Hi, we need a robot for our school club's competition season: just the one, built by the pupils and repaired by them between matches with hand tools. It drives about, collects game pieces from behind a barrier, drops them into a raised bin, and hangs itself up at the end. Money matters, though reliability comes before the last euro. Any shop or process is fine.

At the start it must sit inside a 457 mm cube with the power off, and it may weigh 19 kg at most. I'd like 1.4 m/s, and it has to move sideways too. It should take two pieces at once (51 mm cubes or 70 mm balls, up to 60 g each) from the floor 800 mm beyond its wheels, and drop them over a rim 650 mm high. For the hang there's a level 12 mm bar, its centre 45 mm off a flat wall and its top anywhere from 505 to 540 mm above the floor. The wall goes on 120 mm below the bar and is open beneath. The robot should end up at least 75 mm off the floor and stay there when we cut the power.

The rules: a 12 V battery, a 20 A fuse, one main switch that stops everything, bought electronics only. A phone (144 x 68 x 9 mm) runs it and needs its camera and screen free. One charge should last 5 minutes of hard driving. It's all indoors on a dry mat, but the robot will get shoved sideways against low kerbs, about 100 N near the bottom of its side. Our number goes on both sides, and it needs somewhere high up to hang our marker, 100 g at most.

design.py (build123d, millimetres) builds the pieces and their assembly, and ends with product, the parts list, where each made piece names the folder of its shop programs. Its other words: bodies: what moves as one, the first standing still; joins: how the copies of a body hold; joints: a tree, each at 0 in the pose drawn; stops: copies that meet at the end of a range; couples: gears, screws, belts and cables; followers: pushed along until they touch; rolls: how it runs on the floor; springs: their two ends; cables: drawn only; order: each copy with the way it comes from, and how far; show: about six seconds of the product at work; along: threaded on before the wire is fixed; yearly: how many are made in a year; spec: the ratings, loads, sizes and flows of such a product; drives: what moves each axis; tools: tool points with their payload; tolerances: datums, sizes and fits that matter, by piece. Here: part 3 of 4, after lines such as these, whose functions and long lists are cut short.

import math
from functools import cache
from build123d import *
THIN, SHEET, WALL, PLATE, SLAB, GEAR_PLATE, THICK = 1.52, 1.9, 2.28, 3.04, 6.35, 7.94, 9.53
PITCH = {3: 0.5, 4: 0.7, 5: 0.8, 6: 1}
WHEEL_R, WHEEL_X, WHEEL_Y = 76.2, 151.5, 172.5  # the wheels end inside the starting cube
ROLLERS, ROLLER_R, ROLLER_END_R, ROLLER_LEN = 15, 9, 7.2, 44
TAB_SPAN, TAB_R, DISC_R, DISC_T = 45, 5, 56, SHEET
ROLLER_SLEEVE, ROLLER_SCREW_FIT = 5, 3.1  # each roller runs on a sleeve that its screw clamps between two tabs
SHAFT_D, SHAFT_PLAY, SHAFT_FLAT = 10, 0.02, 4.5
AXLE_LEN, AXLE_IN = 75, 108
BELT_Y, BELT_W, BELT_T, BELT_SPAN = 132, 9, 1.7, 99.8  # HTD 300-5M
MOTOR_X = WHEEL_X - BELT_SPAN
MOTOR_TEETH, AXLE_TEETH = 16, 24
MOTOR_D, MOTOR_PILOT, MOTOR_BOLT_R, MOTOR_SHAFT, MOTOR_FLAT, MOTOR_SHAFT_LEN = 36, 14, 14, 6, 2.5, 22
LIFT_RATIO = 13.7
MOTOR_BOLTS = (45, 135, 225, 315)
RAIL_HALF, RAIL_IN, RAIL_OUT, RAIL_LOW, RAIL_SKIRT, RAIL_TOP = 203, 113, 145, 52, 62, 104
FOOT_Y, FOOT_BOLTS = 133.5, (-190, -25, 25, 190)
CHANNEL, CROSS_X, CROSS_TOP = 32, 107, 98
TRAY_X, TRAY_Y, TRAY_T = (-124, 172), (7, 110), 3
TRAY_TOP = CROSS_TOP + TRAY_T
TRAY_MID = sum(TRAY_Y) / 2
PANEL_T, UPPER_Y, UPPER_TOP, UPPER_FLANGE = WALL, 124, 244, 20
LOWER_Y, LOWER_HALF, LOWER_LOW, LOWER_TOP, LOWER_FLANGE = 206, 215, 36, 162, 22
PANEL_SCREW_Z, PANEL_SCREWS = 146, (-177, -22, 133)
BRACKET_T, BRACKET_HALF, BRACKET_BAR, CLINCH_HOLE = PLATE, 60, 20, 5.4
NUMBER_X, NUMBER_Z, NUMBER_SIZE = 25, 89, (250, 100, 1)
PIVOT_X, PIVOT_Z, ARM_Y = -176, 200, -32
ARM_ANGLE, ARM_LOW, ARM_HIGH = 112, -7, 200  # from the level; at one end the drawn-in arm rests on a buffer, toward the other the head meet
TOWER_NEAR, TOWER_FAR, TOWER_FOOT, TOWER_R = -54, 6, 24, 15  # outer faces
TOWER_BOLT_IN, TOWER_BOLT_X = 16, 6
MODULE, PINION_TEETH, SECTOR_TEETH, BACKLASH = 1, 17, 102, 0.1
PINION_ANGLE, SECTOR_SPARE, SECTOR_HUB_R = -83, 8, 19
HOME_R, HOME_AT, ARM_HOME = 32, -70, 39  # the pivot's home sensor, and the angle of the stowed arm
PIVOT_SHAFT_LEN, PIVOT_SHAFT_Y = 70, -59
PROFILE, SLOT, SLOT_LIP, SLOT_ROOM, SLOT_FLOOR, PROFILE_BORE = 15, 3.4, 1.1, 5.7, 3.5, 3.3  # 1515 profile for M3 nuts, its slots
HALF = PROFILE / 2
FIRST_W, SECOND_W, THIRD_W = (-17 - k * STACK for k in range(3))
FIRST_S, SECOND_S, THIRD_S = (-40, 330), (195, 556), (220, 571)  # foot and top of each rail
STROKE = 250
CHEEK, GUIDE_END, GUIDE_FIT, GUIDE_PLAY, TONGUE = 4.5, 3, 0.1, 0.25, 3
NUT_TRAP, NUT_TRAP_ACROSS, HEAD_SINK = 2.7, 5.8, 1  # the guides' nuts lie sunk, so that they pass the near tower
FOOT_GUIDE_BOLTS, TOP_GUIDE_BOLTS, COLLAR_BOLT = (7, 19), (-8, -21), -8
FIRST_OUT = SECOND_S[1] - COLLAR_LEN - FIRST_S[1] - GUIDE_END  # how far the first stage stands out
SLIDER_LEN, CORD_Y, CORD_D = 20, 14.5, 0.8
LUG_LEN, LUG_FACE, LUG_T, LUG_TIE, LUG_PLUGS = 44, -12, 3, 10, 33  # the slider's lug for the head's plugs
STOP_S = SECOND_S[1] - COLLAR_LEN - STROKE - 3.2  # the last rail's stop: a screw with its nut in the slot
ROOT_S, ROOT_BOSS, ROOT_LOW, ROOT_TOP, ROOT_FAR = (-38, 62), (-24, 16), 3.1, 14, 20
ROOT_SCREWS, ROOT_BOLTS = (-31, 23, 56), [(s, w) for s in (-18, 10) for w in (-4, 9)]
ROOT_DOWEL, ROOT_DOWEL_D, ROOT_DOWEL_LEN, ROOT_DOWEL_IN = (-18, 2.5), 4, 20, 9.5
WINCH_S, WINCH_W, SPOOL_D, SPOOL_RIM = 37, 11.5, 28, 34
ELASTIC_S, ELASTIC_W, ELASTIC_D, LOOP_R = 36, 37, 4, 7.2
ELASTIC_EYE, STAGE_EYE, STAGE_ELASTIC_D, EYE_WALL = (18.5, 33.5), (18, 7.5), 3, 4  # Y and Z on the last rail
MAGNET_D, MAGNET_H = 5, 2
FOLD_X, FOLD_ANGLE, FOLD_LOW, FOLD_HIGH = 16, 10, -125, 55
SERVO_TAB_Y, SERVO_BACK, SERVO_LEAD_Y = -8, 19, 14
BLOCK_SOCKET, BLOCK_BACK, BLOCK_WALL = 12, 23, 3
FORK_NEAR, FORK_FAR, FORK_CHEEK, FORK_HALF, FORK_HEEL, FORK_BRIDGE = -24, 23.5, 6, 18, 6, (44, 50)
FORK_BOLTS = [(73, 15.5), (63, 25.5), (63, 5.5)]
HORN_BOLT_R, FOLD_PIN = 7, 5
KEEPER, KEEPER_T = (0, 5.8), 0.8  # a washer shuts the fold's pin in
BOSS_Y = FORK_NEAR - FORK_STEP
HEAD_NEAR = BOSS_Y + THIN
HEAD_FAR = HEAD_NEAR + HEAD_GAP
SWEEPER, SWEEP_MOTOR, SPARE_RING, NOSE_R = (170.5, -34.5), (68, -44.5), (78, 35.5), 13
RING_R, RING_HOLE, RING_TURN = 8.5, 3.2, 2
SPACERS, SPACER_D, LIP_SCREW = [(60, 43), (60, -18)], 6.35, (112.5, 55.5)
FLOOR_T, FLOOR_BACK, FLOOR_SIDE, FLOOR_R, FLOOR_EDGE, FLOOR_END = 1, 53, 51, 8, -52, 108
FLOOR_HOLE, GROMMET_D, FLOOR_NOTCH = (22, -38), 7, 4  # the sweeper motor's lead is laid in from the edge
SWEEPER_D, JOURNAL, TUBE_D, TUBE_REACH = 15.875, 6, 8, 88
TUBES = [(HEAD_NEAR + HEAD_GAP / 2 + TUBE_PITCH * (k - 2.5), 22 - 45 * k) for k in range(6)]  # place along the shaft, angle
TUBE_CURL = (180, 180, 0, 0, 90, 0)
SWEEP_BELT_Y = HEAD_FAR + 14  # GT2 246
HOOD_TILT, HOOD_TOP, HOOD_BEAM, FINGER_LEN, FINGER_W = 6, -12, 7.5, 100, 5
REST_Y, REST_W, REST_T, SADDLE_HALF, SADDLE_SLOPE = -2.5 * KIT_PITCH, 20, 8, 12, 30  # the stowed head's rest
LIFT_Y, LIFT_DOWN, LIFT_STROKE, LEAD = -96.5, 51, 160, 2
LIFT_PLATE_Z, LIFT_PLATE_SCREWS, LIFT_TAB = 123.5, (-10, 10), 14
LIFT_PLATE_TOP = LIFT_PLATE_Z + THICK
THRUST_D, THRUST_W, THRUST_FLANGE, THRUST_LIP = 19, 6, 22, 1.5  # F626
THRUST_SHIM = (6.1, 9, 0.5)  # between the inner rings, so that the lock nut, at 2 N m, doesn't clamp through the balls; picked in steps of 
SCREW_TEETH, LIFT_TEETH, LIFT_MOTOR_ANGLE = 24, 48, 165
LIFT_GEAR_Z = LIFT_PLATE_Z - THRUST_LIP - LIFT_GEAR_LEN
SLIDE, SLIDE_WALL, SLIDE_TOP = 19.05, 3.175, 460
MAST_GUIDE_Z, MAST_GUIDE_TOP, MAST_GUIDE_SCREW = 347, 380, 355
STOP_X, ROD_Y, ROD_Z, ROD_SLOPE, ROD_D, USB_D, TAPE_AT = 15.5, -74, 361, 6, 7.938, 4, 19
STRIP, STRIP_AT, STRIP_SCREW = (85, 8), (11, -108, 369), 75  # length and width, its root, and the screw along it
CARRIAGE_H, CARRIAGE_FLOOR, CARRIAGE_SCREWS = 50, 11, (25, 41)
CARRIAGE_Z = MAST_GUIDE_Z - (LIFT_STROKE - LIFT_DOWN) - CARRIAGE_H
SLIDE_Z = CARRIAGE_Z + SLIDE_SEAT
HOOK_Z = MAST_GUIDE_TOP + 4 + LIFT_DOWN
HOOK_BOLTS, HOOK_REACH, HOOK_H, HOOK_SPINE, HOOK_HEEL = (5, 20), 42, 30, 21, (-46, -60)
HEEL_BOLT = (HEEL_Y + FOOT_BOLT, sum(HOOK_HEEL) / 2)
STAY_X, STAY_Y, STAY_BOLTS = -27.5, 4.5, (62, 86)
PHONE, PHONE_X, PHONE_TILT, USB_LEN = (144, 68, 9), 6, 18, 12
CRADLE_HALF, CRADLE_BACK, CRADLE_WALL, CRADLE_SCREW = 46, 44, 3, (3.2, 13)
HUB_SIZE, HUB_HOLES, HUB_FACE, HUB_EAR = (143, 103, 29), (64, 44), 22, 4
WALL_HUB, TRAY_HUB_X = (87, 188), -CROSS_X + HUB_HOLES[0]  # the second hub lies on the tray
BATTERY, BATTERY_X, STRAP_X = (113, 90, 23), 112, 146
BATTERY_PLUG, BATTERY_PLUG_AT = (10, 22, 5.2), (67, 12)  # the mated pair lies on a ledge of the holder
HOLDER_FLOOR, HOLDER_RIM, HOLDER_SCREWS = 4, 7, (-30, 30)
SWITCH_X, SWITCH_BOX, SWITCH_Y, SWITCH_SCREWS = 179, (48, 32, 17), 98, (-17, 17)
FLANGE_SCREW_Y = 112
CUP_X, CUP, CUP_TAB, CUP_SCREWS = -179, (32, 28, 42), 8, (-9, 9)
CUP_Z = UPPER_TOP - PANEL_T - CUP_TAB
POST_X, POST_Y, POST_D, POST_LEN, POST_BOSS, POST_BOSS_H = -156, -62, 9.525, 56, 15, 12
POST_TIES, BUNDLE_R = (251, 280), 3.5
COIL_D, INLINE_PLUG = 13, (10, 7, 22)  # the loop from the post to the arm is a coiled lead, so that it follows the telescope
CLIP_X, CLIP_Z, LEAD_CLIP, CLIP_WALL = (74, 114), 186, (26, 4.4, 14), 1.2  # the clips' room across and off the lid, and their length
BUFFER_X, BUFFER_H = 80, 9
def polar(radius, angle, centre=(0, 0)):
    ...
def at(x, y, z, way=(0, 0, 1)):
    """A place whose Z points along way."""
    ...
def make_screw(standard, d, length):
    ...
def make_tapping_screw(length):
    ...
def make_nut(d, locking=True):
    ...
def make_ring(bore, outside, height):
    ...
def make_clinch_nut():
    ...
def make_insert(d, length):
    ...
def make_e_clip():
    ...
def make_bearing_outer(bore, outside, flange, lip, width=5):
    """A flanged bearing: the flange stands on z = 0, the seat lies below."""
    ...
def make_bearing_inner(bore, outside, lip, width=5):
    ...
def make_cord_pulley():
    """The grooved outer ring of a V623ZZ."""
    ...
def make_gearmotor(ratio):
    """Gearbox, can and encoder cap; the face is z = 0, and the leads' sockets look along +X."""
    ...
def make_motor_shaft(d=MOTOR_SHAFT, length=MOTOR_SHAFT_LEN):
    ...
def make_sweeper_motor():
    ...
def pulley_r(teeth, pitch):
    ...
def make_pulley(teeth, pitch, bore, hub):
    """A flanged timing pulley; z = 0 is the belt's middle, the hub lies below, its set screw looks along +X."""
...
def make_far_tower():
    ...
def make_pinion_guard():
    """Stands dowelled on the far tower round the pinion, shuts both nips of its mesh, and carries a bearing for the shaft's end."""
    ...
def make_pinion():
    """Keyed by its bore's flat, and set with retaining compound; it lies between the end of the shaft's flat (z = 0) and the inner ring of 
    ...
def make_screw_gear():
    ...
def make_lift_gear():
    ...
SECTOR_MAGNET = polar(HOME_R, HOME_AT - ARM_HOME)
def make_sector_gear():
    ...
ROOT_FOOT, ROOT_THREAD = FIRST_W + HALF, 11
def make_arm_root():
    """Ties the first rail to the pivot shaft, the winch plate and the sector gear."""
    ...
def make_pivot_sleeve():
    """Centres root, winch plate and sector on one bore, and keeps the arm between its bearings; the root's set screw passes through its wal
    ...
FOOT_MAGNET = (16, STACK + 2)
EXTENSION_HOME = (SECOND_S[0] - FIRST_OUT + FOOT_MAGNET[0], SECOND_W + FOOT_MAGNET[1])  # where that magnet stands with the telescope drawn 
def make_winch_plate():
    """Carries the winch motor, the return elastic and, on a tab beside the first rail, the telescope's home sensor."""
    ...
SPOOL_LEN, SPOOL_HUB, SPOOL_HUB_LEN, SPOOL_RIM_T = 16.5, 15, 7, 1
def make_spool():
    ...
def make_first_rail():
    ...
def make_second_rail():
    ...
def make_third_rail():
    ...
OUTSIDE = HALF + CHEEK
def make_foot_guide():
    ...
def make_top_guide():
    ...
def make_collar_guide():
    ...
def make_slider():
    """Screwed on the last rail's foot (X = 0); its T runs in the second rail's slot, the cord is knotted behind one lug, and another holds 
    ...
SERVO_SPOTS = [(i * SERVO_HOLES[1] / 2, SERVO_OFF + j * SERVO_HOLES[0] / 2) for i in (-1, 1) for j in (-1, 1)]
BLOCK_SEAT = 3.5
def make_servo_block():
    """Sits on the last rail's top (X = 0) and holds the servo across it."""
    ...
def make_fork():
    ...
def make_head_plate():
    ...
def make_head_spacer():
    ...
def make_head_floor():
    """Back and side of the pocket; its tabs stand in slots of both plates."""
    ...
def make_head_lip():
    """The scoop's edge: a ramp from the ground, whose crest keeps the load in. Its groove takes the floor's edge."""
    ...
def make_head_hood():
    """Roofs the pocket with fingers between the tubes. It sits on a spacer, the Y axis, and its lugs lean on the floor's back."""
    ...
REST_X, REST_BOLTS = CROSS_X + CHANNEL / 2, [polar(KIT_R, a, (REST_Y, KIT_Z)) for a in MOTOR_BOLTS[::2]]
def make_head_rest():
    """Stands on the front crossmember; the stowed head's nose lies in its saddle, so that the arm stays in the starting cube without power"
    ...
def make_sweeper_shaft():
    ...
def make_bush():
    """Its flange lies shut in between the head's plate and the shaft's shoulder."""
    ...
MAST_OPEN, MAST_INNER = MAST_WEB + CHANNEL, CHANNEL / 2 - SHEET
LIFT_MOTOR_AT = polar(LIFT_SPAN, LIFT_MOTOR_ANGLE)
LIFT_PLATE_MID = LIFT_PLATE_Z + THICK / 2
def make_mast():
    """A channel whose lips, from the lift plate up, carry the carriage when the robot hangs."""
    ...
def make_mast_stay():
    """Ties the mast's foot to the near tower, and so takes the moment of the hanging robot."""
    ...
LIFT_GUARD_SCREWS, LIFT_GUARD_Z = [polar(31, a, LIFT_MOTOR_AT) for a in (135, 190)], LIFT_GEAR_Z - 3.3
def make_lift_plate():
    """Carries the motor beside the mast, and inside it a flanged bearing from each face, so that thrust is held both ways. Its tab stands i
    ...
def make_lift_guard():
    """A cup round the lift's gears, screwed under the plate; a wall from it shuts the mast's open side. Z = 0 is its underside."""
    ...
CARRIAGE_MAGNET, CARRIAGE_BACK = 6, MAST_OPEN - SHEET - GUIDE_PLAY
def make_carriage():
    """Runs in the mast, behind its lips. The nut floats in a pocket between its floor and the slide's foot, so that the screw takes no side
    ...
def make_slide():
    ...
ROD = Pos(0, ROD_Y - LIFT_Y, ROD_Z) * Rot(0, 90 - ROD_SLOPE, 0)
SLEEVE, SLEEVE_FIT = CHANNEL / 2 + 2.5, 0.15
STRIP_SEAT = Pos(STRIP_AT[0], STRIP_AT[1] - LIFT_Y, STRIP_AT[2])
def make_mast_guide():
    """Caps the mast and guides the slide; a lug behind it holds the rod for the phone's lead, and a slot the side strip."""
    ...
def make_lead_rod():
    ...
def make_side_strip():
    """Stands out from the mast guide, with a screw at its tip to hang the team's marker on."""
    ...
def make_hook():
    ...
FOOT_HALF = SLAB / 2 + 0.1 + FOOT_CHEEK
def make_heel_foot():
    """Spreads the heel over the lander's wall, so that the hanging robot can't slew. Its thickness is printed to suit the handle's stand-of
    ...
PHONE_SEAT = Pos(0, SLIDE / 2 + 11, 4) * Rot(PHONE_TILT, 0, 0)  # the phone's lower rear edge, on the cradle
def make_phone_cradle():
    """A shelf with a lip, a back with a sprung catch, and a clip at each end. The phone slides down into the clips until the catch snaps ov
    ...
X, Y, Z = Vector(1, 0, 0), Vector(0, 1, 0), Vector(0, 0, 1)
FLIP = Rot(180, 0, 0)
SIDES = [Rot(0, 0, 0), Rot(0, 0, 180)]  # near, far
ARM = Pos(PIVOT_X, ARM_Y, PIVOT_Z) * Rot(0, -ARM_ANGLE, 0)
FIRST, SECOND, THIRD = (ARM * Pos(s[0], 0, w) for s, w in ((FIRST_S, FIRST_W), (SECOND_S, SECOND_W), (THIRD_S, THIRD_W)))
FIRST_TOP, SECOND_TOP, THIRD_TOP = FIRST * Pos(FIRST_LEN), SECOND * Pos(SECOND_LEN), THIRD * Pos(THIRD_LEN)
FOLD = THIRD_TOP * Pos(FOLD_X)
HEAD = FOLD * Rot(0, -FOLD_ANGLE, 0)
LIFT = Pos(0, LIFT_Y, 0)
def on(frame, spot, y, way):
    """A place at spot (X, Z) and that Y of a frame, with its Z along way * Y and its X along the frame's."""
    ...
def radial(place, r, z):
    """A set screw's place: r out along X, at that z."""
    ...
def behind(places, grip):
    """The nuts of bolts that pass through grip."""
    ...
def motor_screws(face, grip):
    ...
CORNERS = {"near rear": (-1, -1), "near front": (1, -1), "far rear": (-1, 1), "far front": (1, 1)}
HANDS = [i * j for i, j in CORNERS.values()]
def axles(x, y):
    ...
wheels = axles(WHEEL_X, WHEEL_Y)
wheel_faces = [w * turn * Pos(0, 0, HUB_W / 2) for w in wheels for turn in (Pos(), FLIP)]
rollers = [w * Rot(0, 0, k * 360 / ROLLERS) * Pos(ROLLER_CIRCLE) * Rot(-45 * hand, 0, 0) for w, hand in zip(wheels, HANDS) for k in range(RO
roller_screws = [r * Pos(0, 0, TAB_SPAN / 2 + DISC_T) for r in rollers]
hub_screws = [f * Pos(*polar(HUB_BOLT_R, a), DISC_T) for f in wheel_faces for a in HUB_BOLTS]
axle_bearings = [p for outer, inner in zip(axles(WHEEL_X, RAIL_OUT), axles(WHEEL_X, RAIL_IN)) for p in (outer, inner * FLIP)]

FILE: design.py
axle_pulleys, motor_pulleys, drive_motors = axles(WHEEL_X, BELT_Y), axles(MOTOR_X, BELT_Y), axles(MOTOR_X, RAIL_IN)
drive_cases = [m * Rot(0, 0, 90 * i * j) for m, (i, j) in zip(drive_motors, CORNERS.values())]  # sockets toward the middle
drive_belts = [m * Rot(0, 0, -90 * i * j) for m, (i, j) in zip(motor_pulleys, CORNERS.values())]

ear_bolts = [on(s, spot, -RAIL_IN - WALL, -1) for s in SIDES for spot in EAR_SPOTS]
mast_bolts = [on(Pos(), spot, -RAIL_IN - WALL, -1) for spot in MAST_SPOTS]
foot_bolts = [s * at(x, -FOOT_Y, RAIL_TOP - WALL, -Z) for s in SIDES for x in FOOT_BOLTS[::3]]
bracket_bolts = [s * at(x, -FOOT_Y, RAIL_TOP - WALL, -Z) for s in SIDES for x in FOOT_BOLTS[1:3]]
panel_screws = [on(s, (x, PANEL_SCREW_Z), -LOWER_Y, -1) for s in SIDES for x in PANEL_SCREWS]
tower_bolts = [at(i * CROSS_X + j * TOWER_BOLT_X, y, CROSS_TOP + PLATE) for y in TOWER_BOLT_Y for i in (-1, 1) for j in (-1, 1)]
stay_bolts = [LIFT * at(-CHANNEL / 2 - WALL, STAY_Y, z, -X) for z in STAY_BOLTS]
stay_foot = [at(STAY_X, TOWER_BOLT_Y[0], CROSS_TOP + PLATE)]
buffer_seat = at(BUFFER_X, TOWER_BOLT_Y[0], CROSS_TOP + PLATE)

pivot_bearings = [on(Pos(), (PIVOT_X, PIVOT_Z), TOWER_NEAR, -1), on(Pos(), (PIVOT_X, PIVOT_Z), TOWER_FAR, 1)]
pivot_shaft = on(ARM, (0, 0), PIVOT_SHAFT_Y - ARM_Y, 1) * Rot(0, 0, -90)
pivot_motor = on(Pos(), PINION_AT, TOWER_FAR, -1)
# The pinion is turned until a gap faces the sector's nearest tooth
pinion_turn = (PINION_ANGLE + 180 - (ARM_ANGLE - PINION_ANGLE) * SECTOR_TEETH / PINION_TEETH + 180 / PINION_TEETH) % (360 / PINION_TEETH) + 12 * 360 / PINION_TEETH
pivot_rotor = pivot_motor * Rot(0, 0, pinion_turn)
SECTOR_FAR = ROOT_FAR + PLATE + GEAR_PLATE
pinion_guard = on(Pos(), PINION_AT, TOWER_FAR - PLATE, -1)
pinion_seat = pivot_rotor * Pos(0, 0, 3)
pinion_bearing = pinion_guard * Pos(0, 0, PINION_POCKET) * FLIP
sector_screws = [on(ARM, spot, SECTOR_FAR, 1) for spot in ROOT_BOLTS]
root_screws = [ARM * Pos(s, 0, ROOT_LOW) for s in ROOT_SCREWS]
winch = on(ARM, (WINCH_S, WINCH_W), ROOT_FAR + PLATE, -1)
winch_case = winch * Rot(0, 0, -90)  # socket toward the rails
spool_seat = on(ARM, (WINCH_S, WINCH_W), ROOT_FAR + PLATE - MOTOR_SHAFT_LEN + 0.3, 1) * Rot(0, 0, -90)
cord_pulleys = [on(FIRST_TOP, (TOP_GUIDE_BOLTS[0], 0), OUTSIDE, 1), on(SECOND, (FOOT_GUIDE_BOLTS[0], 0), OUTSIDE, 1), on(SECOND_TOP, (COLLAR_BOLT, 0), OUTSIDE, 1)]
guide_bolts = [on(FIRST_TOP, (TOP_GUIDE_BOLTS[1], 0), OUTSIDE - HEAD_SINK, 1), on(SECOND, (FOOT_GUIDE_BOLTS[1], 0), OUTSIDE - HEAD_SINK, 1)]
stop_screw = on(ARM, (STOP_S, THIRD_W), HALF, 1)
# Each elastic's two ends: the return elastic pulls the last stage toward the pivot and keeps the winch cord taut, the stage elastic draws the two stages together
return_ends = [(ARM * Pos(ELASTIC_S + 2 * LOOP_R - 1, ROOT_FAR + PLATE / 2, ELASTIC_W - 1.3)).position, (THIRD_TOP * Pos(EYE_WALL - 0.3, *ELASTIC_EYE)).position]
stage_ends = [(ARM * Pos(SECOND_S[0] - GUIDE_END + 0.4, STAGE_EYE[0], THIRD_W + STAGE_EYE[1])).position, (THIRD_TOP * Pos(EYE_WALL - BLOCK_SOCKET - 0.4, *STAGE_EYE)).position]
stretched = lambda a, b: Location(Plane(a, x_dir=(b - a).cross(Y), z_dir=b - a))

sweeper = on(HEAD, SWEEPER, 0, 1)
sweep_motor = on(HEAD, SWEEP_MOTOR, HEAD_FAR, 1) * Rot(0, 0, -RING_TURN - 135)
sweep_pulleys = [sweep_motor * Pos(0, 0, SWEEP_BELT_Y - HEAD_FAR), sweeper * Pos(0, 0, SWEEP_BELT_Y)]
SWEEP_SPAN = math.dist(SWEEPER, SWEEP_MOTOR)
sweep_belt = on(HEAD, SWEEP_MOTOR, SWEEP_BELT_Y, 1) * Rot(0, 0, -math.degrees(math.atan2(SWEEPER[1] - SWEEP_MOTOR[1], SWEEPER[0] - SWEEP_MOTOR[0])))
tubes = [HEAD * Pos(SWEEPER[0], y, SWEEPER[1]) * Rot(0, -angle, 0) * Rot(curl, 0, 0) for (y, angle), curl in zip(TUBES, TUBE_CURL)]
both_plates = lambda spots: [on(HEAD, spot, y, way) for y, way in ((HEAD_NEAR - THIN, -1), (HEAD_FAR + THIN, 1)) for spot in spots]
fork_bolts = [on(HEAD, spot, BOSS_Y - FORK_CHEEK, -1) for spot in FORK_BOLTS]
hood_seat = HEAD * Pos(SPACERS[1][0], 0, SPACERS[1][1]) * Rot(0, HOOD_TILT, 0)
rest_bolts = [at(REST_X + REST_T, *spot, X) for spot in REST_BOLTS]

lift_motor = LIFT * Pos(*LIFT_MOTOR_AT, LIFT_PLATE_TOP) * FLIP
thrust_bearings = [LIFT * Pos(0, 0, LIFT_PLATE_Z) * FLIP, LIFT * Pos(0, 0, LIFT_PLATE_TOP)]
screw_gear = LIFT * Pos(0, 0, LIFT_GEAR_Z) * Rot(0, 0, 90)
lift_gear = LIFT * Pos(*LIFT_MOTOR_AT, LIFT_GEAR_Z) * Rot(0, 0, LIFT_MOTOR_ANGLE - 60 + 180 / LIFT_TEETH)
carriage = LIFT * Pos(0, 0, CARRIAGE_Z)
slide_head = LIFT * Pos(0, 0, HOOK_Z)
phone_socket = slide_head * PHONE_SEAT * Pos(PHONE_X - PHONE[0] / 2, PHONE[2] / 2, PHONE[1] / 2)
hook_bolts = [slide_head * at(-SLIDE / 2, 0, z, -X) for z in HOOK_BOLTS]
hook_middle = slide_head * Pos((SLIDE + SLAB) / 2)
heel_bolt = hook_middle * at(FOOT_HALF, *HEEL_BOLT, X)
strip_bolt = LIFT * STRIP_SEAT * Pos(STRIP_SCREW) * FLIP
rod_end = LIFT * ROD * Pos(0, 0, SLEEVE - ROD_LEN) * Rot(0, 0, 90)

wall_hub = on(Pos(), WALL_HUB, UPPER_Y - PANEL_T, -1)
tray_hub = Pos(TRAY_HUB_X, TRAY_MID, TRAY_TOP) * Rot(0, 0, 180)
wall_hub_bolts = [wall_hub * Pos(i * HUB_HOLES[0], j * HUB_HOLES[1], -PANEL_T) * FLIP for i in (-1, 1) for j in (-1, 1)]
tray_hub_bolts = [Pos(*spot, TRAY_TOP + HUB_EAR) for spot in TRAY_HUB_SPOTS]
holder_bolts = [Pos(*spot, TRAY_TOP + HOLDER_FLOOR - 2.4) for spot in HOLDER_SPOTS]
battery_seat = Pos(BATTERY_X, TRAY_MID, TRAY_TOP + HOLDER_FLOOR)
battery_plug = battery_seat * Pos(*BATTERY_PLUG_AT)
switch_seat = Pos(SWITCH_X, SWITCH_Y, UPPER_TOP)
cup_seat = Pos(CUP_X, CUP_Y, CUP_Z)
post_plugs = [Pos(POST_X + (POST_BOSS + INLINE_PLUG[0]) / 2, POST_Y + i * (INLINE_PLUG[1] / 2 + 0.1), CUP_Z + POST_BOSS_H - 2 - INLINE_PLUG[2]) for i in (-1, 1)]
lug_plugs = [THIRD * Pos(LUG_PLUGS - INLINE_PLUG[2] / 2, i * (INLINE_PLUG[1] / 2 + 0.1), LUG_FACE - INLINE_PLUG[0] / 2) * Rot(0, 90, 0) for i in (-1, 1)]
lead_clips = [wall_hub * Pos(x - WALL_HUB[0], CLIP_Z - WALL_HUB[1], HUB_SIZE[2]) for x in CLIP_X]
fuse_seat = on(Pos(), (SWITCH_X + 4, UPPER_TOP - 82), UPPER_Y - PANEL_T, -1)
sensors = [on(Pos(), polar(HOME_R, HOME_AT, (PIVOT_X, PIVOT_Z)), TOWER_FAR, 1),
           on(ARM, EXTENSION_HOME, ROOT_FAR, -1),
           LIFT * at(CHANNEL / 2, 0, CARRIAGE_Z - LIFT_DOWN + CARRIAGE_MAGNET, X)]
magnets = [on(ARM, SECTOR_MAGNET, SECTOR_FAR - MAGNET_H, 1), on(SECOND, FOOT_MAGNET, OUTSIDE - MAGNET_H, 1), carriage * at(MAST_INNER - GUIDE_PLAY - MAGNET_H, 0, CARRIAGE_MAGNET, X)]

WALL_PORTS = ["supply", "chain", *[f"{kind} {k}" for kind in ("motor", "encoder") for k in range(4) if (kind, k) != ("encoder", 3)], "servo 0", "input 0", "input 1", "input 2", "usb", "bus"]
TRAY_PORTS = ["supply", *[f"{kind} {k}" for kind in ("motor", "encoder") for k in range(4)], "bus"]
plugs = {kind: [hub * Pos(*PORTS[name][:2], HUB_FACE) for hub, names in ((wall_hub, WALL_PORTS), (tray_hub, TRAY_PORTS)) for name in names if PORTS[name][2] == kind] for kind in PLUGS}

if __name__ == "__main__":
    button, cap, set_screw = (lambda d, length, standard=standard: make_screw(standard, d, length) for standard in ("ISO7380", "ISO4762", "ISO4026"))
    right_plate, left_plate, hub, axle, roller, e_clip = make_right_wheel_plate(), make_left_wheel_plate(), make_wheel_hub(), make_axle(), make_roller(), make_e_clip()
    side_rail, crossmember, lower_panel, bracket, number_plate = make_side_rail(), make_crossmember(), make_lower_panel(), make_panel_bracket(), make_number_plate()
    head_plate, spacer, bush, tube, cord_pulley, clinch_nut, motor_hub = make_head_plate(), make_head_spacer(), make_bush(), make_tube(), make_cord_pulley(), make_clinch_nut(), make_motor_hub()

    assembly = Compound(children=[
        *[s * side_rail for s in SIDES],  # Side rail
        *[Pos(x) * crossmember for x in (-CROSS_X, CROSS_X)],  # Crossmember
        *[p * button(4, 10) for p in ear_bolts],  # Ear bolt
        *[p * make_nut(4) for p in behind(ear_bolts, WALL + SHEET)],  # Ear nut
        SIDES[0] * make_near_panel(),  # Near panel-1
        SIDES[1] * make_far_panel(),  # Far panel-1
        *[p * button(4, 10) for p in foot_bolts],  # Foot bolt
        *[p * make_nut(4) for p in behind(foot_bolts, WALL + PANEL_T)],  # Foot nut
        *[s * bracket for s in SIDES],  # Panel bracket
        *[p * button(4, 16) for p in bracket_bolts],  # Bracket bolt
        *[p * make_nut(4) for p in behind(bracket_bolts, WALL + PANEL_T + BRACKET_T)],  # Bracket nut
        *[p * clinch_nut for p in behind(panel_screws, PANEL_T + BRACKET_T)],  # Clinch nut
        *[s * lower_panel for s in SIDES],  # Lower panel
        *[p * button(4, 8) for p in panel_screws],  # Panel screw
        *[on(s, (NUMBER_X, NUMBER_Z), -LOWER_Y, -1) * number_plate for s in SIDES],  # Number plate

        *[p * make_gearmotor(20) for p in drive_cases + [winch_case]],  # Gearmotor
        *[p * make_motor_shaft() for p in drive_motors + [winch * Rot(0, 0, 90)]],  # Gearmotor shaft
        *[p * button(3, 8) for m in drive_motors for p in motor_screws(m, WALL)],  # Drive motor screw
        *[p * make_pulley(MOTOR_TEETH, 5, MOTOR_SHAFT, 18) for p in motor_pulleys],  # Motor pulley
        *[p * make_pulley(AXLE_TEETH, 5, SHAFT_D, 22) for p in axle_pulleys],  # Axle pulley
        *[radial(p, 8.5, -9.5) * set_screw(4, 6) for p in motor_pulleys],  # Motor pulley screw
        *[radial(p, SHAFT_FLAT + 6, -9.5) * set_screw(4, 6) for p in axle_pulleys],  # Axle pulley screw
        *[p * make_belt(pulley_r(MOTOR_TEETH, 5), pulley_r(AXLE_TEETH, 5), BELT_SPAN, BELT_W, BELT_T) for p in drive_belts],  # Drive belt
        *[p * make_bearing_outer(13.4, BEARING_D, 21, 1) for p in axle_bearings + pivot_bearings],  # Bearing
        *[p * make_bearing_inner(SHAFT_D, 12.9, 1) for p in axle_bearings + pivot_bearings],  # Bearing ring
        *[p * axle for p in axles(WHEEL_X, AXLE_IN)],  # Axle
        *[p * Rot(0, 0, 180) * e_clip for p in axles(WHEEL_X, RAIL_IN - 2.025)],  # Axle clip
        *[w * hub for w in wheels],  # Wheel hub
        *[radial(w, SHAFT_FLAT + 12, 0) * set_screw(5, 12) for w in wheels],  # Hub set screw
        *[f * right_plate for k, f in enumerate(wheel_faces) if HANDS[k // 2] > 0],  # Right wheel plate
        *[f * left_plate for k, f in enumerate(wheel_faces) if HANDS[k // 2] < 0],  # Left wheel plate
        *[p * button(4, 10) for p in hub_screws],  # Wheel screw
        *[r * roller for r in rollers],  # Roller
        *[r * Pos(0, 0, -TAB_SPAN / 2) * make_ring(ROLLER_SCREW_FIT, ROLLER_SLEEVE, TAB_SPAN) for r in rollers],  # Roller sleeve
        *[p * cap(3, 55) for p in roller_screws],  # Roller screw
        *[p * make_nut(3) for p in behind(roller_screws, TAB_SPAN + 2 * DISC_T)],  # Roller nut

        Pos() * make_near_tower(),  # Near tower-1
        Pos() * make_far_tower(),  # Far tower-1
        *[p * button(4, 12) for p in tower_bolts + stay_foot],  # Tower bolt
        *[p * make_nut(4) for p in behind(tower_bolts, PLATE + SHEET) + behind(stay_foot, PLATE + WALL)],  # Tower nut
        buffer_seat * make_buffer(),  # Arm buffer-1
        behind([buffer_seat], PLATE)[0] * make_nut(4),  # Buffer nut-1
        pivot_motor * make_gearmotor(60),  # Pivot motor-1
        pivot_rotor * make_motor_shaft(),  # Pivot motor shaft-1
        *[p * button(3, 8) for p in motor_screws(pivot_motor, PLATE)],  # Pivot motor screw
        pinion_seat * make_pinion(),  # Pinion-1
        pinion_guard * make_pinion_guard(),  # Pinion guard-1
        pinion_bearing * make_bearing_outer(9, NOSE_BEARING, NOSE_FLANGE, NOSE_LIP),  # Pinion bearing-1
        pinion_bearing * make_bearing_inner(MOTOR_SHAFT, 8.5, NOSE_LIP),  # Pinion ring-1
        *[pinion_guard * Pos(*spot, -3) * make_ring(0, PINION_DOWEL_D, PINION_DOWEL_LEN) for spot in PINION_DOWELS],  # Guard dowel
        *[pinion_guard * at(*spot, -PLATE, -Z) * button(4, 10) for spot in PINION_GUARD_SCREWS],  # Pinion guard screw
        pivot_shaft * make_pivot_shaft(),  # Pivot shaft-1
        *[pivot_shaft * Pos(0, 0, z + 0.025) * Rot(0, 0, 180) * e_clip for z in PIVOT_GROOVES],  # Pivot clip
        ARM * make_arm_root(),  # Arm root-1
        on(ARM, (0, 0), 0, 1) * Rot(0, 0, -90) * make_pivot_sleeve(),  # Pivot sleeve-1
        on(ARM, ROOT_DOWEL, ROOT_FAR - ROOT_DOWEL_IN, 1) * make_ring(0, ROOT_DOWEL_D, ROOT_DOWEL_LEN),  # Root dowel-1
        ARM * Pos(0, 0, SHAFT_FLAT + 8) * set_screw(5, 8),  # Root set screw-1
        on(ARM, (0, 0), ROOT_FAR + PLATE, -1) * make_winch_plate(),  # Winch plate-1
        on(ARM, (0, 0), SECTOR_FAR, -1) * make_sector_gear(),  # Sector gear-1
        *[p * button(4, 20) for p in sector_screws],  # Sector screw
        *[p * button(3, 8) for p in motor_screws(winch, PLATE)],  # Winch screw
        spool_seat * make_spool(),  # Spool-1
        radial(spool_seat, MOTOR_FLAT + 5, SPOOL_HUB_LEN / 2) * set_screw(4, 5),  # Spool screw-1
        *[p * cap(3, 16) for p in root_screws],  # Root screw
        *[p * make_nut(3, False) for p in behind(root_screws, ROOT_LOW - ROOT_FOOT + SLOT_LIP) + behind([stop_screw], SLOT_LIP)],  # Slot nut

        FIRST * make_first_rail(),  # First rail-1
        SECOND * make_second_rail(),  # Second rail-1
        THIRD * make_third_rail(),  # Third rail-1
        FIRST_TOP * make_top_guide(),  # Top guide-1
        SECOND * make_foot_guide(),  # Foot guide-1
        SECOND_TOP * make_collar_guide(),  # Collar guide-1
        *[p * button(3, 25) for p in guide_bolts],  # Guide bolt
        *[p * make_ring(3.2, 5.2, 0.5) for p in cord_pulleys],  # Pulley shim
        *[p * Pos(0, 0, 0.5) * make_ring(3, 5.2, 4) for p in cord_pulleys],  # Cord pulley ring
        *[p * Pos(0, 0, 0.5) * cord_pulley for p in cord_pulleys],  # Cord pulley
        *[p * Pos(0, 0, 4.5) * cap(3, 30) for p in cord_pulleys],  # Pulley bolt
        *[p * make_nut(3) for p in behind(guide_bolts, 2 * OUTSIDE - HEAD_SINK - NUT_TRAP) + behind(cord_pulleys, 2 * OUTSIDE - NUT_TRAP)],  # Guide nut
        THIRD * make_slider(),  # Slider-1
        THIRD * at(5 - SLIDER_LEN, 0, 0, -X) * cap(4, 25),  # Slider screw-1
        THIRD * Pos(LUG_TIE) * make_lug_tie(),  # Lug tie-1
        stop_screw * cap(3, 6),  # Stop screw-1
        THIRD_TOP * make_servo_block(),  # Servo block-1
        THIRD_TOP * at(BLOCK_SEAT, 0, 0, X) * button(4, 16),  # Block screw-1
        stretched(*return_ends) * make_elastic(ELASTIC_D, math.dist(*return_ends), True),  # Return elastic-1
        stretched(*stage_ends) * make_elastic(STAGE_ELASTIC_D, math.dist(*stage_ends)),  # Stage elastic-1
        FOLD * make_servo(),  # Servo-1
        on(HEAD, (0, 0), FORK_NEAR, -1) * make_servo_horn(),  # Servo horn-1
        *[on(FOLD, spot, SERVO_TAB_Y - 2.5, -1) * make_tapping_screw(9.5) for spot in SERVO_SPOTS],  # Servo screw

        HEAD * make_fork(),  # Fork-1
        *[on(HEAD, polar(HORN_BOLT_R, 45 + 90 * k), FORK_NEAR - FORK_CHEEK + 1, -1) * button(3, 8) for k in range(4)],  # Horn screw
        on(HEAD, (0, 0), FORK_FAR + FORK_CHEEK, -1) * make_ring(0, FOLD_PIN, 10),  # Fold pin-1
        on(HEAD, KEEPER, FORK_FAR + FORK_CHEEK, 1) * make_ring(3.2, 9, KEEPER_T),  # Keeper washer-1
        on(HEAD, KEEPER, FORK_FAR + FORK_CHEEK + KEEPER_T, 1) * make_tapping_screw(6.5),  # Keeper screw-1
        *[on(HEAD, (0, 0), y, -1) * head_plate for y in (HEAD_NEAR, HEAD_FAR + THIN)],  # Head plate
        *[p * button(3, 12) for p in fork_bolts],  # Fork bolt
        *[p * make_nut(3) for p in behind(fork_bolts, FORK_CHEEK + THIN)],  # Fork nut
        *[on(HEAD, spot, HEAD_FAR, -1) * spacer for spot in SPACERS],  # Head spacer
        *[p * button(3, 8) for p in both_plates(SPACERS)],  # Spacer screw
        HEAD * make_head_floor(),  # Head floor-1
        HEAD * at(FLOOR_BACK, *FLOOR_HOLE, X) * make_grommet(),  # Grommet-1
        on(HEAD, (0, 0), HEAD_FAR, -1) * make_head_lip(),  # Head lip-1
        *[p * make_tapping_screw(9.5) for p in both_plates([LIP_SCREW])],  # Lip screw
        hood_seat * make_head_hood(),  # Head hood-1
        *[on(HEAD, SWEEPER, y, way) * bush for y, way in ((HEAD_NEAR, -1), (HEAD_FAR, 1))],  # Bush
        sweeper * make_sweeper_shaft(),  # Sweeper shaft-1
        *[p * tube for p in tubes],  # Sweeper tube
        sweep_motor * make_sweeper_motor(),  # Sweeper motor-1
        sweep_motor * make_motor_shaft(4, 16),  # Sweeper motor shaft-1
        *[sweep_motor * Pos(x, 0, THIN) * button(3, 6) for x in (-RING_R, RING_R)],  # Sweeper motor screw
        sweep_pulleys[0] * make_pulley(20, 2, 4, 15),  # Sweeper motor pulley-1
        sweep_pulleys[1] * make_pulley(20, 2, JOURNAL, 15),  # Sweeper pulley-1
        *[radial(p, r, -7.25) * set_screw(3, 5) for p, r in zip(sweep_pulleys, (6.5, 7.5))],  # Sweeper pulley screw
        sweep_belt * make_belt(pulley_r(20, 2), pulley_r(20, 2), SWEEP_SPAN, 6, 0.8),  # Sweeper belt-1
        Pos() * make_head_rest(),  # Head rest-1
        *[p * button(3, 16) for p in rest_bolts],  # Rest bolt
        *[p * make_nut(3) for p in behind(rest_bolts, REST_T + SHEET)],  # Rest nut

        LIFT * make_mast(),  # Mast-1
        *[p * button(4, 10) for p in mast_bolts],  # Mast bolt
        *[p * make_nut(4) for p in behind(mast_bolts, WALL + SHEET)],  # Mast nut
        LIFT * make_mast_stay(),  # Mast stay-1
        *[p * button(4, 10) for p in stay_bolts],  # Stay bolt
        *[p * make_nut(4) for p in behind(stay_bolts, WALL + SHEET)],  # Stay nut
        LIFT * Pos(0, 0, LIFT_PLATE_Z) * make_lift_plate(),  # Lift plate-1
        *[LIFT * at(CHANNEL / 2, y, LIFT_PLATE_MID, X) * cap(3, 8) for y in LIFT_PLATE_SCREWS],  # Lift plate screw
        *[p * make_bearing_outer(10, THRUST_D, THRUST_FLANGE, THRUST_LIP, THRUST_W) for p in thrust_bearings],  # Thrust bearing
        *[p * make_bearing_inner(MOTOR_SHAFT, 9.5, THRUST_LIP, THRUST_W) for p in thrust_bearings],  # Thrust ring
        LIFT * Pos(0, 0, LIFT_PLATE_Z - THRUST_LIP + THRUST_W) * make_ring(*THRUST_SHIM),  # Thrust shim-1
        lift_motor * Rot(0, 0, 180) * make_gearmotor(LIFT_RATIO),  # Lift motor-1
        lift_gear * Pos(0, 0, LIFT_PLATE_TOP - LIFT_GEAR_Z) * FLIP * make_motor_shaft(),  # Lift motor shaft-1
        *[p * button(3, 16) for p in motor_screws(lift_motor, THICK)],  # Lift motor screw
        lift_gear * make_lift_gear(),  # Lift gear-1
        screw_gear * make_screw_gear(),  # Screw gear-1
        *[radial(p, 7.5, 10.15) * set_screw(4, 5) for p in (lift_gear, screw_gear)],  # Lift gear screw
        screw_gear * Pos(0, 0, LIFT_PLATE_TOP + THRUST_LIP - LIFT_GEAR_Z) * make_lead_screw(),  # Lead screw-1
        screw_gear * FLIP * make_nut(6),  # Lead screw lock nut-1
        LIFT * Pos(0, 0, LIFT_GUARD_Z) * make_lift_guard(),  # Lift guard-1
        *[LIFT * Pos(*spot, LIFT_PLATE_TOP) * make_tapping_screw(16) for spot in LIFT_GUARD_SCREWS],  # Lift guard screw
        carriage * Pos(0, 0, CARRIAGE_FLOOR) * make_lead_nut(),  # Lead nut-1
        carriage * make_carriage(),  # Carriage-1
        LIFT * Pos(0, 0, SLIDE_Z) * make_slide(),  # Slide-1
        *[carriage * at(0, CARRIAGE_BACK, z, Y) * button(4, 8) for z in CARRIAGE_SCREWS],  # Carriage screw
        LIFT * make_mast_guide(),  # Mast guide-1
        *[LIFT * at(i * (MAST_INNER - SLEEVE_FIT), 0, MAST_GUIDE_SCREW, X * i) * make_insert(3, 4) for i in (-1, 1)],  # Guide insert
        *[LIFT * at(i * CHANNEL / 2, 0, MAST_GUIDE_SCREW, X * i) * button(3, 6) for i in (-1, 1)],  # Mast guide screw
        *[LIFT * Pos(i * STOP_X, 0, MAST_GUIDE_TOP) * make_insert(4, 6) for i in (-1, 1)],  # Stop insert
        *[LIFT * Pos(i * STOP_X, 0, MAST_GUIDE_TOP) * cap(4, 10) for i in (-1, 1)],  # Lift stop
        rod_end * make_lead_rod(),  # Lead rod-1
        rod_end * Pos(0, 0, TAPE_AT) * make_lead_sleeve(),  # Lead sleeve-1
        LIFT * STRIP_SEAT * make_side_strip(),  # Side strip-1
        strip_bolt * button(3, 8),  # Strip bolt-1
        behind([strip_bolt], THIN)[0] * make_nut(3),  # Strip nut-1
        LIFT * Pos(0, 0, MAST_GUIDE_Z - 4) * make_cable_tie(),  # Cable tie-1
        slide_head * Pos(SLIDE / 2) * Location(Plane.YZ) * make_hook(),  # Hook-1
        *[p * button(4, 25) for p in hook_bolts],  # Hook bolt
        hook_middle * make_heel_foot(),  # Heel foot-1
        heel_bolt * button(3, 20),  # Heel bolt-1
        behind([heel_bolt], 2 * FOOT_HALF)[0] * make_nut(3),  # Heel nut-1
        slide_head * make_phone_cradle(),  # Phone cradle-1
        *[slide_head * at(i * CRADLE_SCREW[0], SLIDE / 2 + CRADLE_WALL, CRADLE_SCREW[1], Y) * button(3, 6) for i in (-1, 1)],  # Cradle screw
        slide_head * PHONE_SEAT * Pos(PHONE_X) * make_phone(),  # Phone-1
        phone_socket * make_usb_plug(),  # USB plug-1

        Pos(0, 0, CROSS_TOP) * make_tray(),  # Tray-1
        *[p * motor_hub for p in (wall_hub, tray_hub)],  # Motor hub
        *[p * button(3, 12) for p in wall_hub_bolts + tray_hub_bolts[2:]],  # Hub bolt
        *[p * button(3, 16) for p in tray_hub_bolts[:2]],  # Long hub bolt
        *[p * make_nut(3) for p in behind(wall_hub_bolts, PANEL_T + HUB_EAR) + behind(tray_hub_bolts[:2], HUB_EAR + TRAY_T + SHEET) + behind(tray_hub_bolts[2:], HUB_EAR + TRAY_T)],  # Hub nut
        *[p * make_plug("power") for p in plugs["power"]],  # Power plug
        *[p * make_plug("motor") for p in plugs["motor"]],  # Motor plug
        *[p * make_plug("signal") for p in plugs["signal"]],  # Signal plug
        Pos(BATTERY_X, TRAY_MID, TRAY_TOP) * make_battery_holder(),  # Battery holder-1
        *[p * button(4, 12) for p in holder_bolts],  # Holder bolt
        *[p * make_nut(4) for p in behind(holder_bolts, HOLDER_FLOOR - 2.4 + TRAY_T + SHEET)],  # Holder nut
        battery_seat * make_case(*BATTERY, 5),  # Battery-1
        battery_plug * make_case(*BATTERY_PLUG, 1),  # Battery plug-1
        Pos(STRAP_X, TRAY_MID, CROSS_TOP) * make_strap(),  # Battery strap-1
        switch_seat * make_switch_housing(),  # Switch housing-1
        switch_seat * Pos(0, 0, SWITCH_BOX[2]) * make_switch(),  # Main switch-1
        *[at(SWITCH_X + x, FLANGE_SCREW_Y, UPPER_TOP - PANEL_T, -Z) * make_tapping_screw(9.5) for x in SWITCH_SCREWS],  # Switch housing screw
        fuse_seat * make_case(24, 24, 12, 2),  # Fuse holder-1
        cup_seat * make_cable_cup(),  # Cable cup-1
        *[Pos(CUP_X + x, -FLANGE_SCREW_Y, UPPER_TOP) * make_tapping_screw(9.5) for x in CUP_SCREWS],  # Cup screw
        *[p * make_case(*INLINE_PLUG, 1) for p in (post_plugs[0], lug_plugs[0])],  # Inline plug
        *[p * make_case(*INLINE_PLUG, 1) for p in (post_plugs[1], lug_plugs[1])],  # Sweeper plug
        Pos(POST_X, POST_Y, POST_Z) * make_cable_post(),  # Cable post-1
        Pos(POST_X, POST_Y, POST_TIES[0]) * make_post_tie(10),  # Post tie-1
        Pos(POST_X, POST_Y, POST_TIES[1]) * make_post_tie(0.5),  # Top tie-1
        *[p * make_lead_clip() for p in lead_clips],  # Lead clip
        *[p * make_case(18, 10, 5, 1.5) for p in sensors],  # Home sensor
        *[p * make_ring(0, MAGNET_D, MAGNET_H) for p in magnets],  # Magnet
    ])


# ================================================================ the product
def copies(name, count=1, first=1):
    return [f"{name}-{k}" for k in range(first, first + count)]


def one(*names):
    return [f"{name}-1" for name in names]


def xyz(v):
    return [round(c, 3) for c in (v.position if isinstance(v, Location) else Vector(v))]


def way_of(place, axis=Z):
    return [round(c, 5) for c in (place * Pos(axis)).position - place.position]


def made(name, material, finish):
    return {name: {"folder": name.lower().replace(" ", "_"), "material": material, "finish": finish}}


def bought(names, what, **more):
    return {name: {"bought": what, **more} for name in names.split(", ")}


def unit(what, finish, material, parts, **threads):
    """A bought unit; parts gives each piece's grams."""
    return {name: {"bought": what, "finish": finish, "material": material, "grams": grams, **({"threads": threads["threads"]} if threads and k == 0 else {})} for k, (name, grams) in enumerate(parts.items())}


def thread(d, start, end, male=False):
    return {"male": male, "d": d, "pitch": PITCH[d], "from": xyz(start), "to": xyz(end)}


BENT, BAR, STEEL = "aluminium 5052-H32", "aluminium 6061-T6", "free-cutting steel 11SMnPb30"
WHITE = "#e6e4dc paint"
ROLLER = "mecanum roller 18 x 44, rubber on a nylon core with its brass sleeve"
face_threads = [thread(3, (*polar(MOTOR_BOLT_R, a), 0), (*polar(MOTOR_BOLT_R, a), -8)) for a in MOTOR_BOLTS]
gearmotor = lambda ratio: f"gear motor 36 mm, 12 V, {ratio}:1, with encoder, 9.2 A stall"
pulley_thread = lambda d, bore, hub, z: [thread(d, (hub / 2, 0, z), (bore / 2, 0, z))]

pieces = {
    **made("Side rail", BENT, "aluminium"), **made("Crossmember", BENT, "aluminium"), **made("Panel bracket", BENT, "aluminium"),
    **made("Near panel", BENT, WHITE), **made("Far panel", BENT, WHITE), **made("Lower panel", BENT, WHITE), **made("Number plate", "ABS", "#cfd3e0 plastic"),
    **made("Right wheel plate", BENT, "aluminium"), **made("Left wheel plate", BENT, "aluminium"), **made("Wheel hub", BAR, "aluminium"), **made("Axle", STEEL, "blackened steel"),
    **made("Near tower", BENT, "aluminium"), **made("Far tower", BENT, "aluminium"), **made("Pivot shaft", STEEL, "blackened steel"),
    **made("Pinion", "alloy steel 42CrMo4", "blackened steel"), **made("Sector gear", "aluminium 7075-T6", "aluminium"),
    **made("Pinion guard", BAR, "aluminium"), **made("Pivot sleeve", BAR, "aluminium"), **made("Arm root", BAR, "aluminium"), **made("Winch plate", BENT, "aluminium"), **made("Spool", BAR, "aluminium"),
    **made("First rail", "aluminium 6063-T6", "aluminium"), **made("Second rail", "aluminium 6063-T6", "aluminium"), **made("Third rail", "aluminium 6063-T6", "aluminium"),
    **made("Top guide", "PETG", "#cfc4a2 plastic"), **made("Foot guide", "PETG", "#1f3a8c plastic"), **made("Collar guide", "PETG", "black plastic"), **made("Slider", "PA12", "white plastic"),
    **made("Servo block", "PETG", "black plastic"), **made("Fork", "PETG", "#a82318 plastic"),
    **made("Head plate", BENT, "aluminium"), **made("Head spacer", BAR, "aluminium"), **made("Head floor", "PC", "clear"), **made("Head lip", "PETG", "#a82318 plastic"),
    **made("Head hood", "PETG", "black plastic"), **made("Head rest", "PETG", "black plastic"), **made("Sweeper shaft", BAR, "aluminium"), **made("Bush", "acetal (POM)", "white plastic"),
    **made("Mast", BENT, "aluminium"), **made("Mast stay", BENT, "aluminium"), **made("Lift plate", BAR, "aluminium"),
    **made("Lift guard", "PETG", "black plastic"), **made("Lift gear", "brass C360", "brass"), **made("Screw gear", STEEL, "blackened steel"),

    **made("Carriage", "PA12", "white plastic"), **made("Slide", "aluminium 6063-T6", "aluminium"), **made("Mast guide", "PETG", "#cfcabb plastic"),
    **made("Lead rod", BAR, "aluminium"), **made("Side strip", BENT, "aluminium"), **made("Hook", BAR, "aluminium"), **made("Heel foot", "PETG", "#cfcabb plastic"), **made("Phone cradle", "PETG", "#3a322c plastic"),
    **made("Tray", "PC", "clear"), **made("Battery holder", "PETG", "black plastic"), **made("Switch housing", "PETG", "#641c24 plastic"),
    **made("Cable cup", "PETG", "black plastic"), **made("Cable post", BAR, "aluminium"),

    **unit(gearmotor(20), "#2a2a2c paint", "steel", {"Gearmotor": 410, "Gearmotor shaft": 10}, threads=face_threads),
    **unit(gearmotor(60), "#2a2a2c paint", "steel", {"Pivot motor": 470, "Pivot motor shaft": 10}, threads=face_threads),
    **unit(gearmotor(LIFT_RATIO), "#2a2a2c paint", "steel", {"Lift motor": 410, "Lift motor shaft": 10}, threads=face_threads),
    **unit("gear motor 25 mm, 12 V, 34:1, 250 rpm, 4.9 A stall", "#2a2a2c paint", "steel", {"Sweeper motor": 92, "Sweeper motor shaft": 3}, threads=[thread(3, (x, 0, 0), (x, 0, -6)) for x in (-RING_R, RING_R)]),
    **unit("standard servo 5 to 6 V, 2 N m at 5 V, 180 degrees, metal gears and disc horn", "black plastic", "PA6-GF30", {"Servo": 60}),
    **unit("standard servo 5 to 6 V, 2 N m at 5 V, 180 degrees, metal gears and disc horn", "aluminium", "aluminium", {"Servo horn": 4},
           threads=[thread(3, (*polar(HORN_BOLT_R, 45 + 90 * k), 0), (*polar(HORN_BOLT_R, 45 + 90 * k), -3)) for k in range(4)]),
    **unit(ROLLER, "#2c2c2c rubber", "rubber NR", {"Roller": 11}), **unit(ROLLER, "brass", "brass", {"Roller sleeve": 4.6}),
    **unit("flanged ball bearing F6800ZZ 10 x 19 x 5", "steel", "steel", {"Bearing": 4.5, "Bearing ring": 2}),
    **unit("flanged ball bearing F696ZZ 6 x 15 x 5", "steel", "steel", {"Pinion bearing": 3, "Pinion ring": 1}),
    **unit("flanged ball bearing F626ZZ 6 x 19 x 6", "steel", "steel", {"Thrust bearing": 7.5, "Thrust ring": 1.7}),
    **unit("V-groove ball bearing V623ZZ 3 x 12 x 4", "steel", "steel", {"Cord pulley": 2, "Cord pulley ring": 0.5}),
    **unit("lead screw Tr8x2 with bronze flange nut and machined end", "stainless steel", "stainless steel", {"Lead screw": 68}, threads=[thread(6, (0, 0, -24), (0, 0, -35.5), True)]),
    **unit("lead screw Tr8x2 with bronze flange nut and machined end", "brass", "bronze", {"Lead nut": 7}),
    **unit("timing pulley HTD 5M 16 teeth, bore 6", "aluminium", "aluminium", {"Motor pulley": 19}, threads=pulley_thread(4, MOTOR_SHAFT, 18, -9.5)),
    **unit("timing pulley HTD 5M 24 teeth, bore 10", "aluminium", "aluminium", {"Axle pulley": 39}, threads=pulley_thread(4, SHAFT_D, 22, -9.5)),
    **unit("timing pulley GT2 20 teeth, bore 4", "aluminium", "aluminium", {"Sweeper motor pulley": 5}, threads=pulley_thread(3, 4, 15, -7.25)),
    **unit("timing pulley GT2 20 teeth, bore 6", "aluminium", "aluminium", {"Sweeper pulley": 5}, threads=pulley_thread(3, JOURNAL, 15, -7.25)),
    **unit("timing belt HTD 300-5M-9", "black rubber", "rubber CR", {"Drive belt": 10}),
    **unit("timing belt GT2 246 x 6", "black rubber", "rubber CR", {"Sweeper belt": 2}),
    **unit("rubber tube 8 x 4, 60 Shore A, cut to 96", "black rubber", "rubber NR", {"Sweeper tube": 4}),
    **unit("rubber buffer 12 x 9 with M4 stud", "black rubber", "rubber NR", {"Arm buffer": 3}, threads=[thread(4, (0, 0, 0), (0, 0, -10), True)]),
    **unit("motor hub 12 V 20 A: four motor drivers with encoder inputs, six servo ports, gyro, USB, RS485", "#1d1d1f plastic", "ABS", {"Motor hub": 210}),
    **unit("battery pack NiMH 12 V 3 Ah", "black plastic", "PVC", {"Battery": 570}),
    **unit("rocker switch 12 V 20 A", "black plastic", "PA6", {"Main switch": 5}),
    **unit("blade fuse holder with fuse 20 A", "grey plastic", "PA6", {"Fuse holder": 12}),
    **unit("Android phone with camera, 5 inch", "#242220 plastic", "PC", {"Phone": 140}),
    **unit("magnetic limit switch 3.3 V, self-adhesive", "black plastic", "ABS", {"Home sensor": 2}),
    **unit("XT30 plug", "yellow plastic", "PA6", {"Power plug": 1}), **unit("XT30 plug and socket", "yellow plastic", "PA6", {"Battery plug": 2}),
    **unit("JST VH plug, 2 poles", "white plastic", "PA6", {"Motor plug": 0.6}),
    **unit("signal plug, keyed, 4 poles", "white plastic", "PA6", {"Signal plug": 0.4}), **unit("inline plug and socket, 4 poles", "white plastic", "PA6", {"Inline plug": 2}),
    **unit("inline plug and socket, keyed, 2 poles, 10 A", "white plastic", "PA6", {"Sweeper plug": 2}),
    **unit("micro USB plug", "black plastic", "PVC", {"USB plug": 2}), **unit("insulating tape 19 mm", "#4a4640 rubber", "PVC", {"Lead sleeve": 0.6}),
    **unit("hook-and-loop strap 20 mm", "black", "fabric", {"Battery strap": 5}),
    **unit("latex tube 4 x 1.5, elastic, free length 280", "#a08a3c rubber", "rubber NR", {"Return elastic": 4}),
    **unit("latex tube 3 x 1.5, elastic, free length 230", "#a08a3c rubber", "rubber NR", {"Stage elastic": 2}),
    **unit("cable tie 2.5 x 200", "white plastic", "PA6", {"Cable tie": 0.5}), **unit("cable tie 2.5 x 100", "black plastic", "PA6", {"Post tie": 0.2, "Top tie": 0.2, "Lug tie": 0.2}),
    **unit("flat cable clip 26 mm, self-adhesive", "black plastic", "PA6", {"Lead clip": 1.2}),
    **unit("shim washer 3.2 x 5.2 x 0.5", "steel", "steel", {"Pulley shim": 0.05}), **unit("large washer 3.2 x 9 x 0.8", "steel", "steel", {"Keeper washer": 0.35}),
    **unit("shim washer 6.1 x 9 x 0.5", "steel", "steel", {"Thrust shim": 0.14}),
    **unit("grommet for a 7 mm hole", "black rubber", "rubber EPDM", {"Grommet": 0.2}),

    **bought("Ear bolt, Foot bolt, Wheel screw, Mast bolt, Stay bolt, Pinion guard screw", "ISO7380 M4x10"), **bought("Tower bolt, Holder bolt", "ISO7380 M4x12"),
    **bought("Panel screw, Carriage screw", "ISO7380 M4x8"), **bought("Block screw, Bracket bolt", "ISO7380 M4x16"), **bought("Sector screw", "ISO7380 M4x20"), **bought("Hook bolt", "ISO7380 M4x25"),
    **bought("Sweeper motor screw, Mast guide screw, Cradle screw", "ISO7380 M3x6"),
    **bought("Drive motor screw, Pivot motor screw, Winch screw, Horn screw, Spacer screw, Strip bolt", "ISO7380 M3x8"),
    **bought("Fork bolt, Hub bolt", "ISO7380 M3x12"), **bought("Long hub bolt, Lift motor screw, Rest bolt", "ISO7380 M3x16"), **bought("Heel bolt", "ISO7380 M3x20"), **bought("Guide bolt", "ISO7380 M3x25"),
    **bought("Stop screw", "ISO4762 M3x6"), **bought("Lift plate screw", "ISO4762 M3x8"), **bought("Root screw", "ISO4762 M3x16"), **bought("Pulley bolt", "ISO4762 M3x30"),
    **bought("Roller screw", "ISO4762 M3x55"), **bought("Lift stop", "ISO4762 M4x10"), **bought("Slider screw", "ISO4762 M4x25"),
    **bought("Sweeper pulley screw", "ISO4026 M3x5"), **bought("Spool screw, Lift gear screw", "ISO4026 M4x5"),
    **bought("Motor pulley screw, Axle pulley screw", "ISO4026 M4x6"), **bought("Root set screw", "ISO4026 M5x8"), **bought("Hub set screw", "ISO4026 M5x12"),
    **bought("Keeper screw", "TAPPING 2.9x6.5"), **bought("Servo screw, Lip screw, Switch housing screw, Cup screw", "TAPPING 2.9x9.5"), **bought("Lift guard screw", "TAPPING 2.9x16"),
    **bought("Ear nut, Foot nut, Bracket nut, Tower nut, Buffer nut, Mast nut, Stay nut, Holder nut", "ISO10511 M4"),
    **bought("Roller nut, Guide nut, Fork nut, Hub nut, Rest nut, Heel nut, Strip nut", "ISO10511 M3"), **bought("Lead screw lock nut", "ISO7040 M6"), **bought("Slot nut", "ISO4032 M3"),
    **bought("Clinch nut", "CLINCH M4"), **bought("Stop insert", "INSERT M4x6"), **bought("Guide insert", "INSERT M3x4"),
    **bought("Axle clip, Pivot clip", "DIN6799 8"), **bought("Fold pin", "ISO2338 5x10"), **bought("Root dowel", "ISO2338 4x20"), **bought("Guard dowel", "ISO2338 3x8"), **bought("Magnet", "MAGNET 5x2"),
}

# ---------------------------------------------------------------- bodies, joints and drives
bodies, joints, couples, drives = {"frame": []}, [], [], []


def joint(name, kind, parent, members, place, axis, span=None, body=None):
    bodies[body or name] = members
    joints.append({"name": name, "type": kind, "on": parent, "moves": body or name, "at": xyz(place), "axis": list(axis), **({"range": list(span)} if span else {})})


def wheel_plates(k):
    return copies("Right wheel plate" if HANDS[k] > 0 else "Left wheel plate", 2, 2 * HANDS[:k].count(HANDS[k]) + 1)


for k, corner in enumerate(CORNERS):
    n, first = k + 1, k * ROLLERS + 1
    wheel, rotor = f"{corner} wheel", f"{corner} rotor"
    joint(wheel, "hinge", "frame", [*(f"{part}-{n}" for part in ("Wheel hub", "Axle", "Axle clip", "Hub set screw", "Axle pulley", "Axle pulley screw")), *wheel_plates(k),
                                    *copies("Bearing ring", 2, 2 * k + 1), *copies("Wheel screw", 6, 6 * k + 1),
                                    *(c for part in ("Roller sleeve", "Roller screw", "Roller nut") for c in copies(part, ROLLERS, first))], wheels[k], Y)
    joint(rotor, "hinge", "frame", [f"{part}-{n}" for part in ("Gearmotor shaft", "Motor pulley", "Motor pulley screw")], drive_motors[k], Y)
    couples.append({"follows": rotor, "drive": wheel, "between": [f"Motor pulley-{n}", f"Axle pulley-{n}"], "belt": f"Drive belt-{n}"})
    drives.append({"joint": wheel, "by": [f"Gearmotor-{n}", f"Gearmotor shaft-{n}"], "rated": 1, "peak": 3.1, "speed": 1200})
    for m in range(first, first + ROLLERS):
        joint(f"roller {m}", "hinge", wheel, [f"Roller-{m}"], rollers[m - 1], way_of(rollers[m - 1]))

ALONG = way_of(ARM, X)
joint("pivot", "hinge", "frame", [*one("Arm root", "Pivot sleeve", "Root dowel", "Root set screw", "Pivot shaft", "Winch plate", "Sector gear", "First rail", "Top guide", "Guide bolt", "Pulley shim", "Cord pulley ring", "Pulley bolt", "Magnet"),
                                  *copies("Pivot clip", 2), *copies("Bearing ring", 2, 9), *copies("Sector screw", 4), *copies("Winch screw", 4), *copies("Root screw", 3), *copies("Slot nut", 3),
                                  "Gearmotor-5", "Guide nut-1", "Guide nut-3", "Home sensor-2", "Return elastic-1"], ARM, -Y, (ARM_LOW - ARM_ANGLE, ARM_HIGH - ARM_ANGLE), "arm")
joint("pivot rotor", "hinge", "frame", one("Pivot motor shaft", "Pinion", "Pinion ring"), pivot_motor, -Y)
joint("winch", "hinge", "arm", ["Gearmotor shaft-5", *one("Spool", "Spool screw")], winch, Y)
joint("first stage", "slide", "arm", [*one("Second rail", "Foot guide", "Collar guide", "Stage elastic"), "Guide bolt-2", "Guide nut-2", *copies("Guide nut", 2, 4), "Magnet-2",
                                    *(c for part in ("Pulley shim", "Cord pulley ring", "Pulley bolt") for c in copies(part, 2, 2))], SECOND, ALONG, (-FIRST_OUT, STROKE - FIRST_OUT))
joint("extension", "slide", "arm", [*one("Third rail", "Slider", "Slider screw", "Lug tie", "Stop screw", "Servo block", "Block screw", "Servo"), *copies("Servo screw", 4), "Inline plug-2", "Sweeper plug-2", "Slot nut-4"],
      THIRD, ALONG, (-FIRST_OUT, 2 * STROKE - FIRST_OUT), "last stage")
for k, parent in enumerate(("arm", "first stage", "first stage")):
    joint(f"cord pulley {k + 1}", "hinge", parent, [f"Cord pulley-{k + 1}"], cord_pulleys[k], Y)
joint("fold", "hinge", "last stage", [*one("Fork", "Servo horn", "Fold pin", "Keeper washer", "Keeper screw", "Head floor", "Grommet", "Head lip", "Head hood", "Sweeper motor", "Sweeper belt"), *copies("Horn screw", 4), *copies("Spacer screw", 4),
                                        *copies("Fork bolt", 3), *copies("Fork nut", 3), *(c for part in ("Head plate", "Head spacer", "Lip screw", "Bush", "Sweeper motor screw") for c in copies(part, 2))],
      FOLD, -Y, (FOLD_LOW - FOLD_ANGLE, FOLD_HIGH - FOLD_ANGLE), "head")
joint("sweeper", "hinge", "head", [*one("Sweeper shaft", "Sweeper pulley"), "Sweeper pulley screw-2", *copies("Sweeper tube", len(TUBES))], sweeper, Y)
joint("sweeper rotor", "hinge", "head", one("Sweeper motor shaft", "Sweeper motor pulley", "Sweeper pulley screw"), sweep_motor, Y)
joint("lift", "slide", "frame", [*one("Carriage", "Lead nut", "Slide", "Hook", "Heel foot", "Heel bolt", "Heel nut", "Phone cradle", "Phone", "USB plug"), "Magnet-3",
                                 *(c for part in ("Carriage screw", "Hook bolt", "Cradle screw") for c in copies(part, 2))], carriage, Z, (-LIFT_DOWN, LIFT_STROKE - LIFT_DOWN), "slide")
joint("lead screw", "hinge", "frame", [*one("Lead screw", "Thrust shim", "Screw gear", "Lead screw lock nut"), *copies("Thrust ring", 2), "Lift gear screw-2"], screw_gear, Z)
joint("lift rotor", "hinge", "frame", one("Lift motor shaft", "Lift gear", "Lift gear screw"), lift_gear, Z)

WINCH_RATIO = round(360 / (math.pi * (SPOOL_D + CORD_D)), 3)
couples += [
    {"follows": "pivot rotor", "drive": "pivot", "ratio": -SECTOR_TEETH / PINION_TEETH, "between": ["Pinion-1", "Sector gear-1"]},
    {"follows": "winch", "drive": "extension", "ratio": WINCH_RATIO, "cable": True},  # by two cords, one for each way
    {"follows": "sweeper rotor", "drive": "sweeper", "between": ["Sweeper motor pulley-1", "Sweeper pulley-1"], "belt": "Sweeper belt-1"},
    {"follows": "lead screw", "drive": "lift", "ratio": -360 / LEAD, "between": ["Lead screw-1", "Lead nut-1"], "unit": True},  # it runs dry, and locks itself at 5 degrees of lead
    {"follows": "lift rotor", "drive": "lead screw", "ratio": -SCREW_TEETH / LIFT_TEETH, "between": ["Lift gear-1", "Screw gear-1"]},
]
# The pivot has no brake: its driver shorts the motor when it stops, and the arm is laid on its rest before the main switch is opened.
drives += [
    {"joint": "pivot", "by": ["Pivot motor-1", "Pivot motor shaft-1"], "rated": 11, "peak": 31, "speed": 100},
    {"joint": "extension", "by": ["Gearmotor-5", "Gearmotor shaft-5"], "rated": 48, "peak": 140, "speed": 450},
    {"joint": "fold", "by": ["Servo-1", "Servo horn-1"], "rated": 1, "peak": 2, "speed": 300},
    {"joint": "sweeper", "by": ["Sweeper motor-1", "Sweeper motor shaft-1"], "rated": 0.3, "peak": 0.9, "speed": 1500},
    {"joint": "lift", "by": ["Lift motor-1", "Lift motor shaft-1"], "rated": 260, "peak": 650, "speed": 29},
]

plug_hubs = {kind: [n for n, names in ((1, WALL_PORTS), (2, TRAY_PORTS)) for name in names if PORTS[name][2] == kind] for kind in PLUGS}
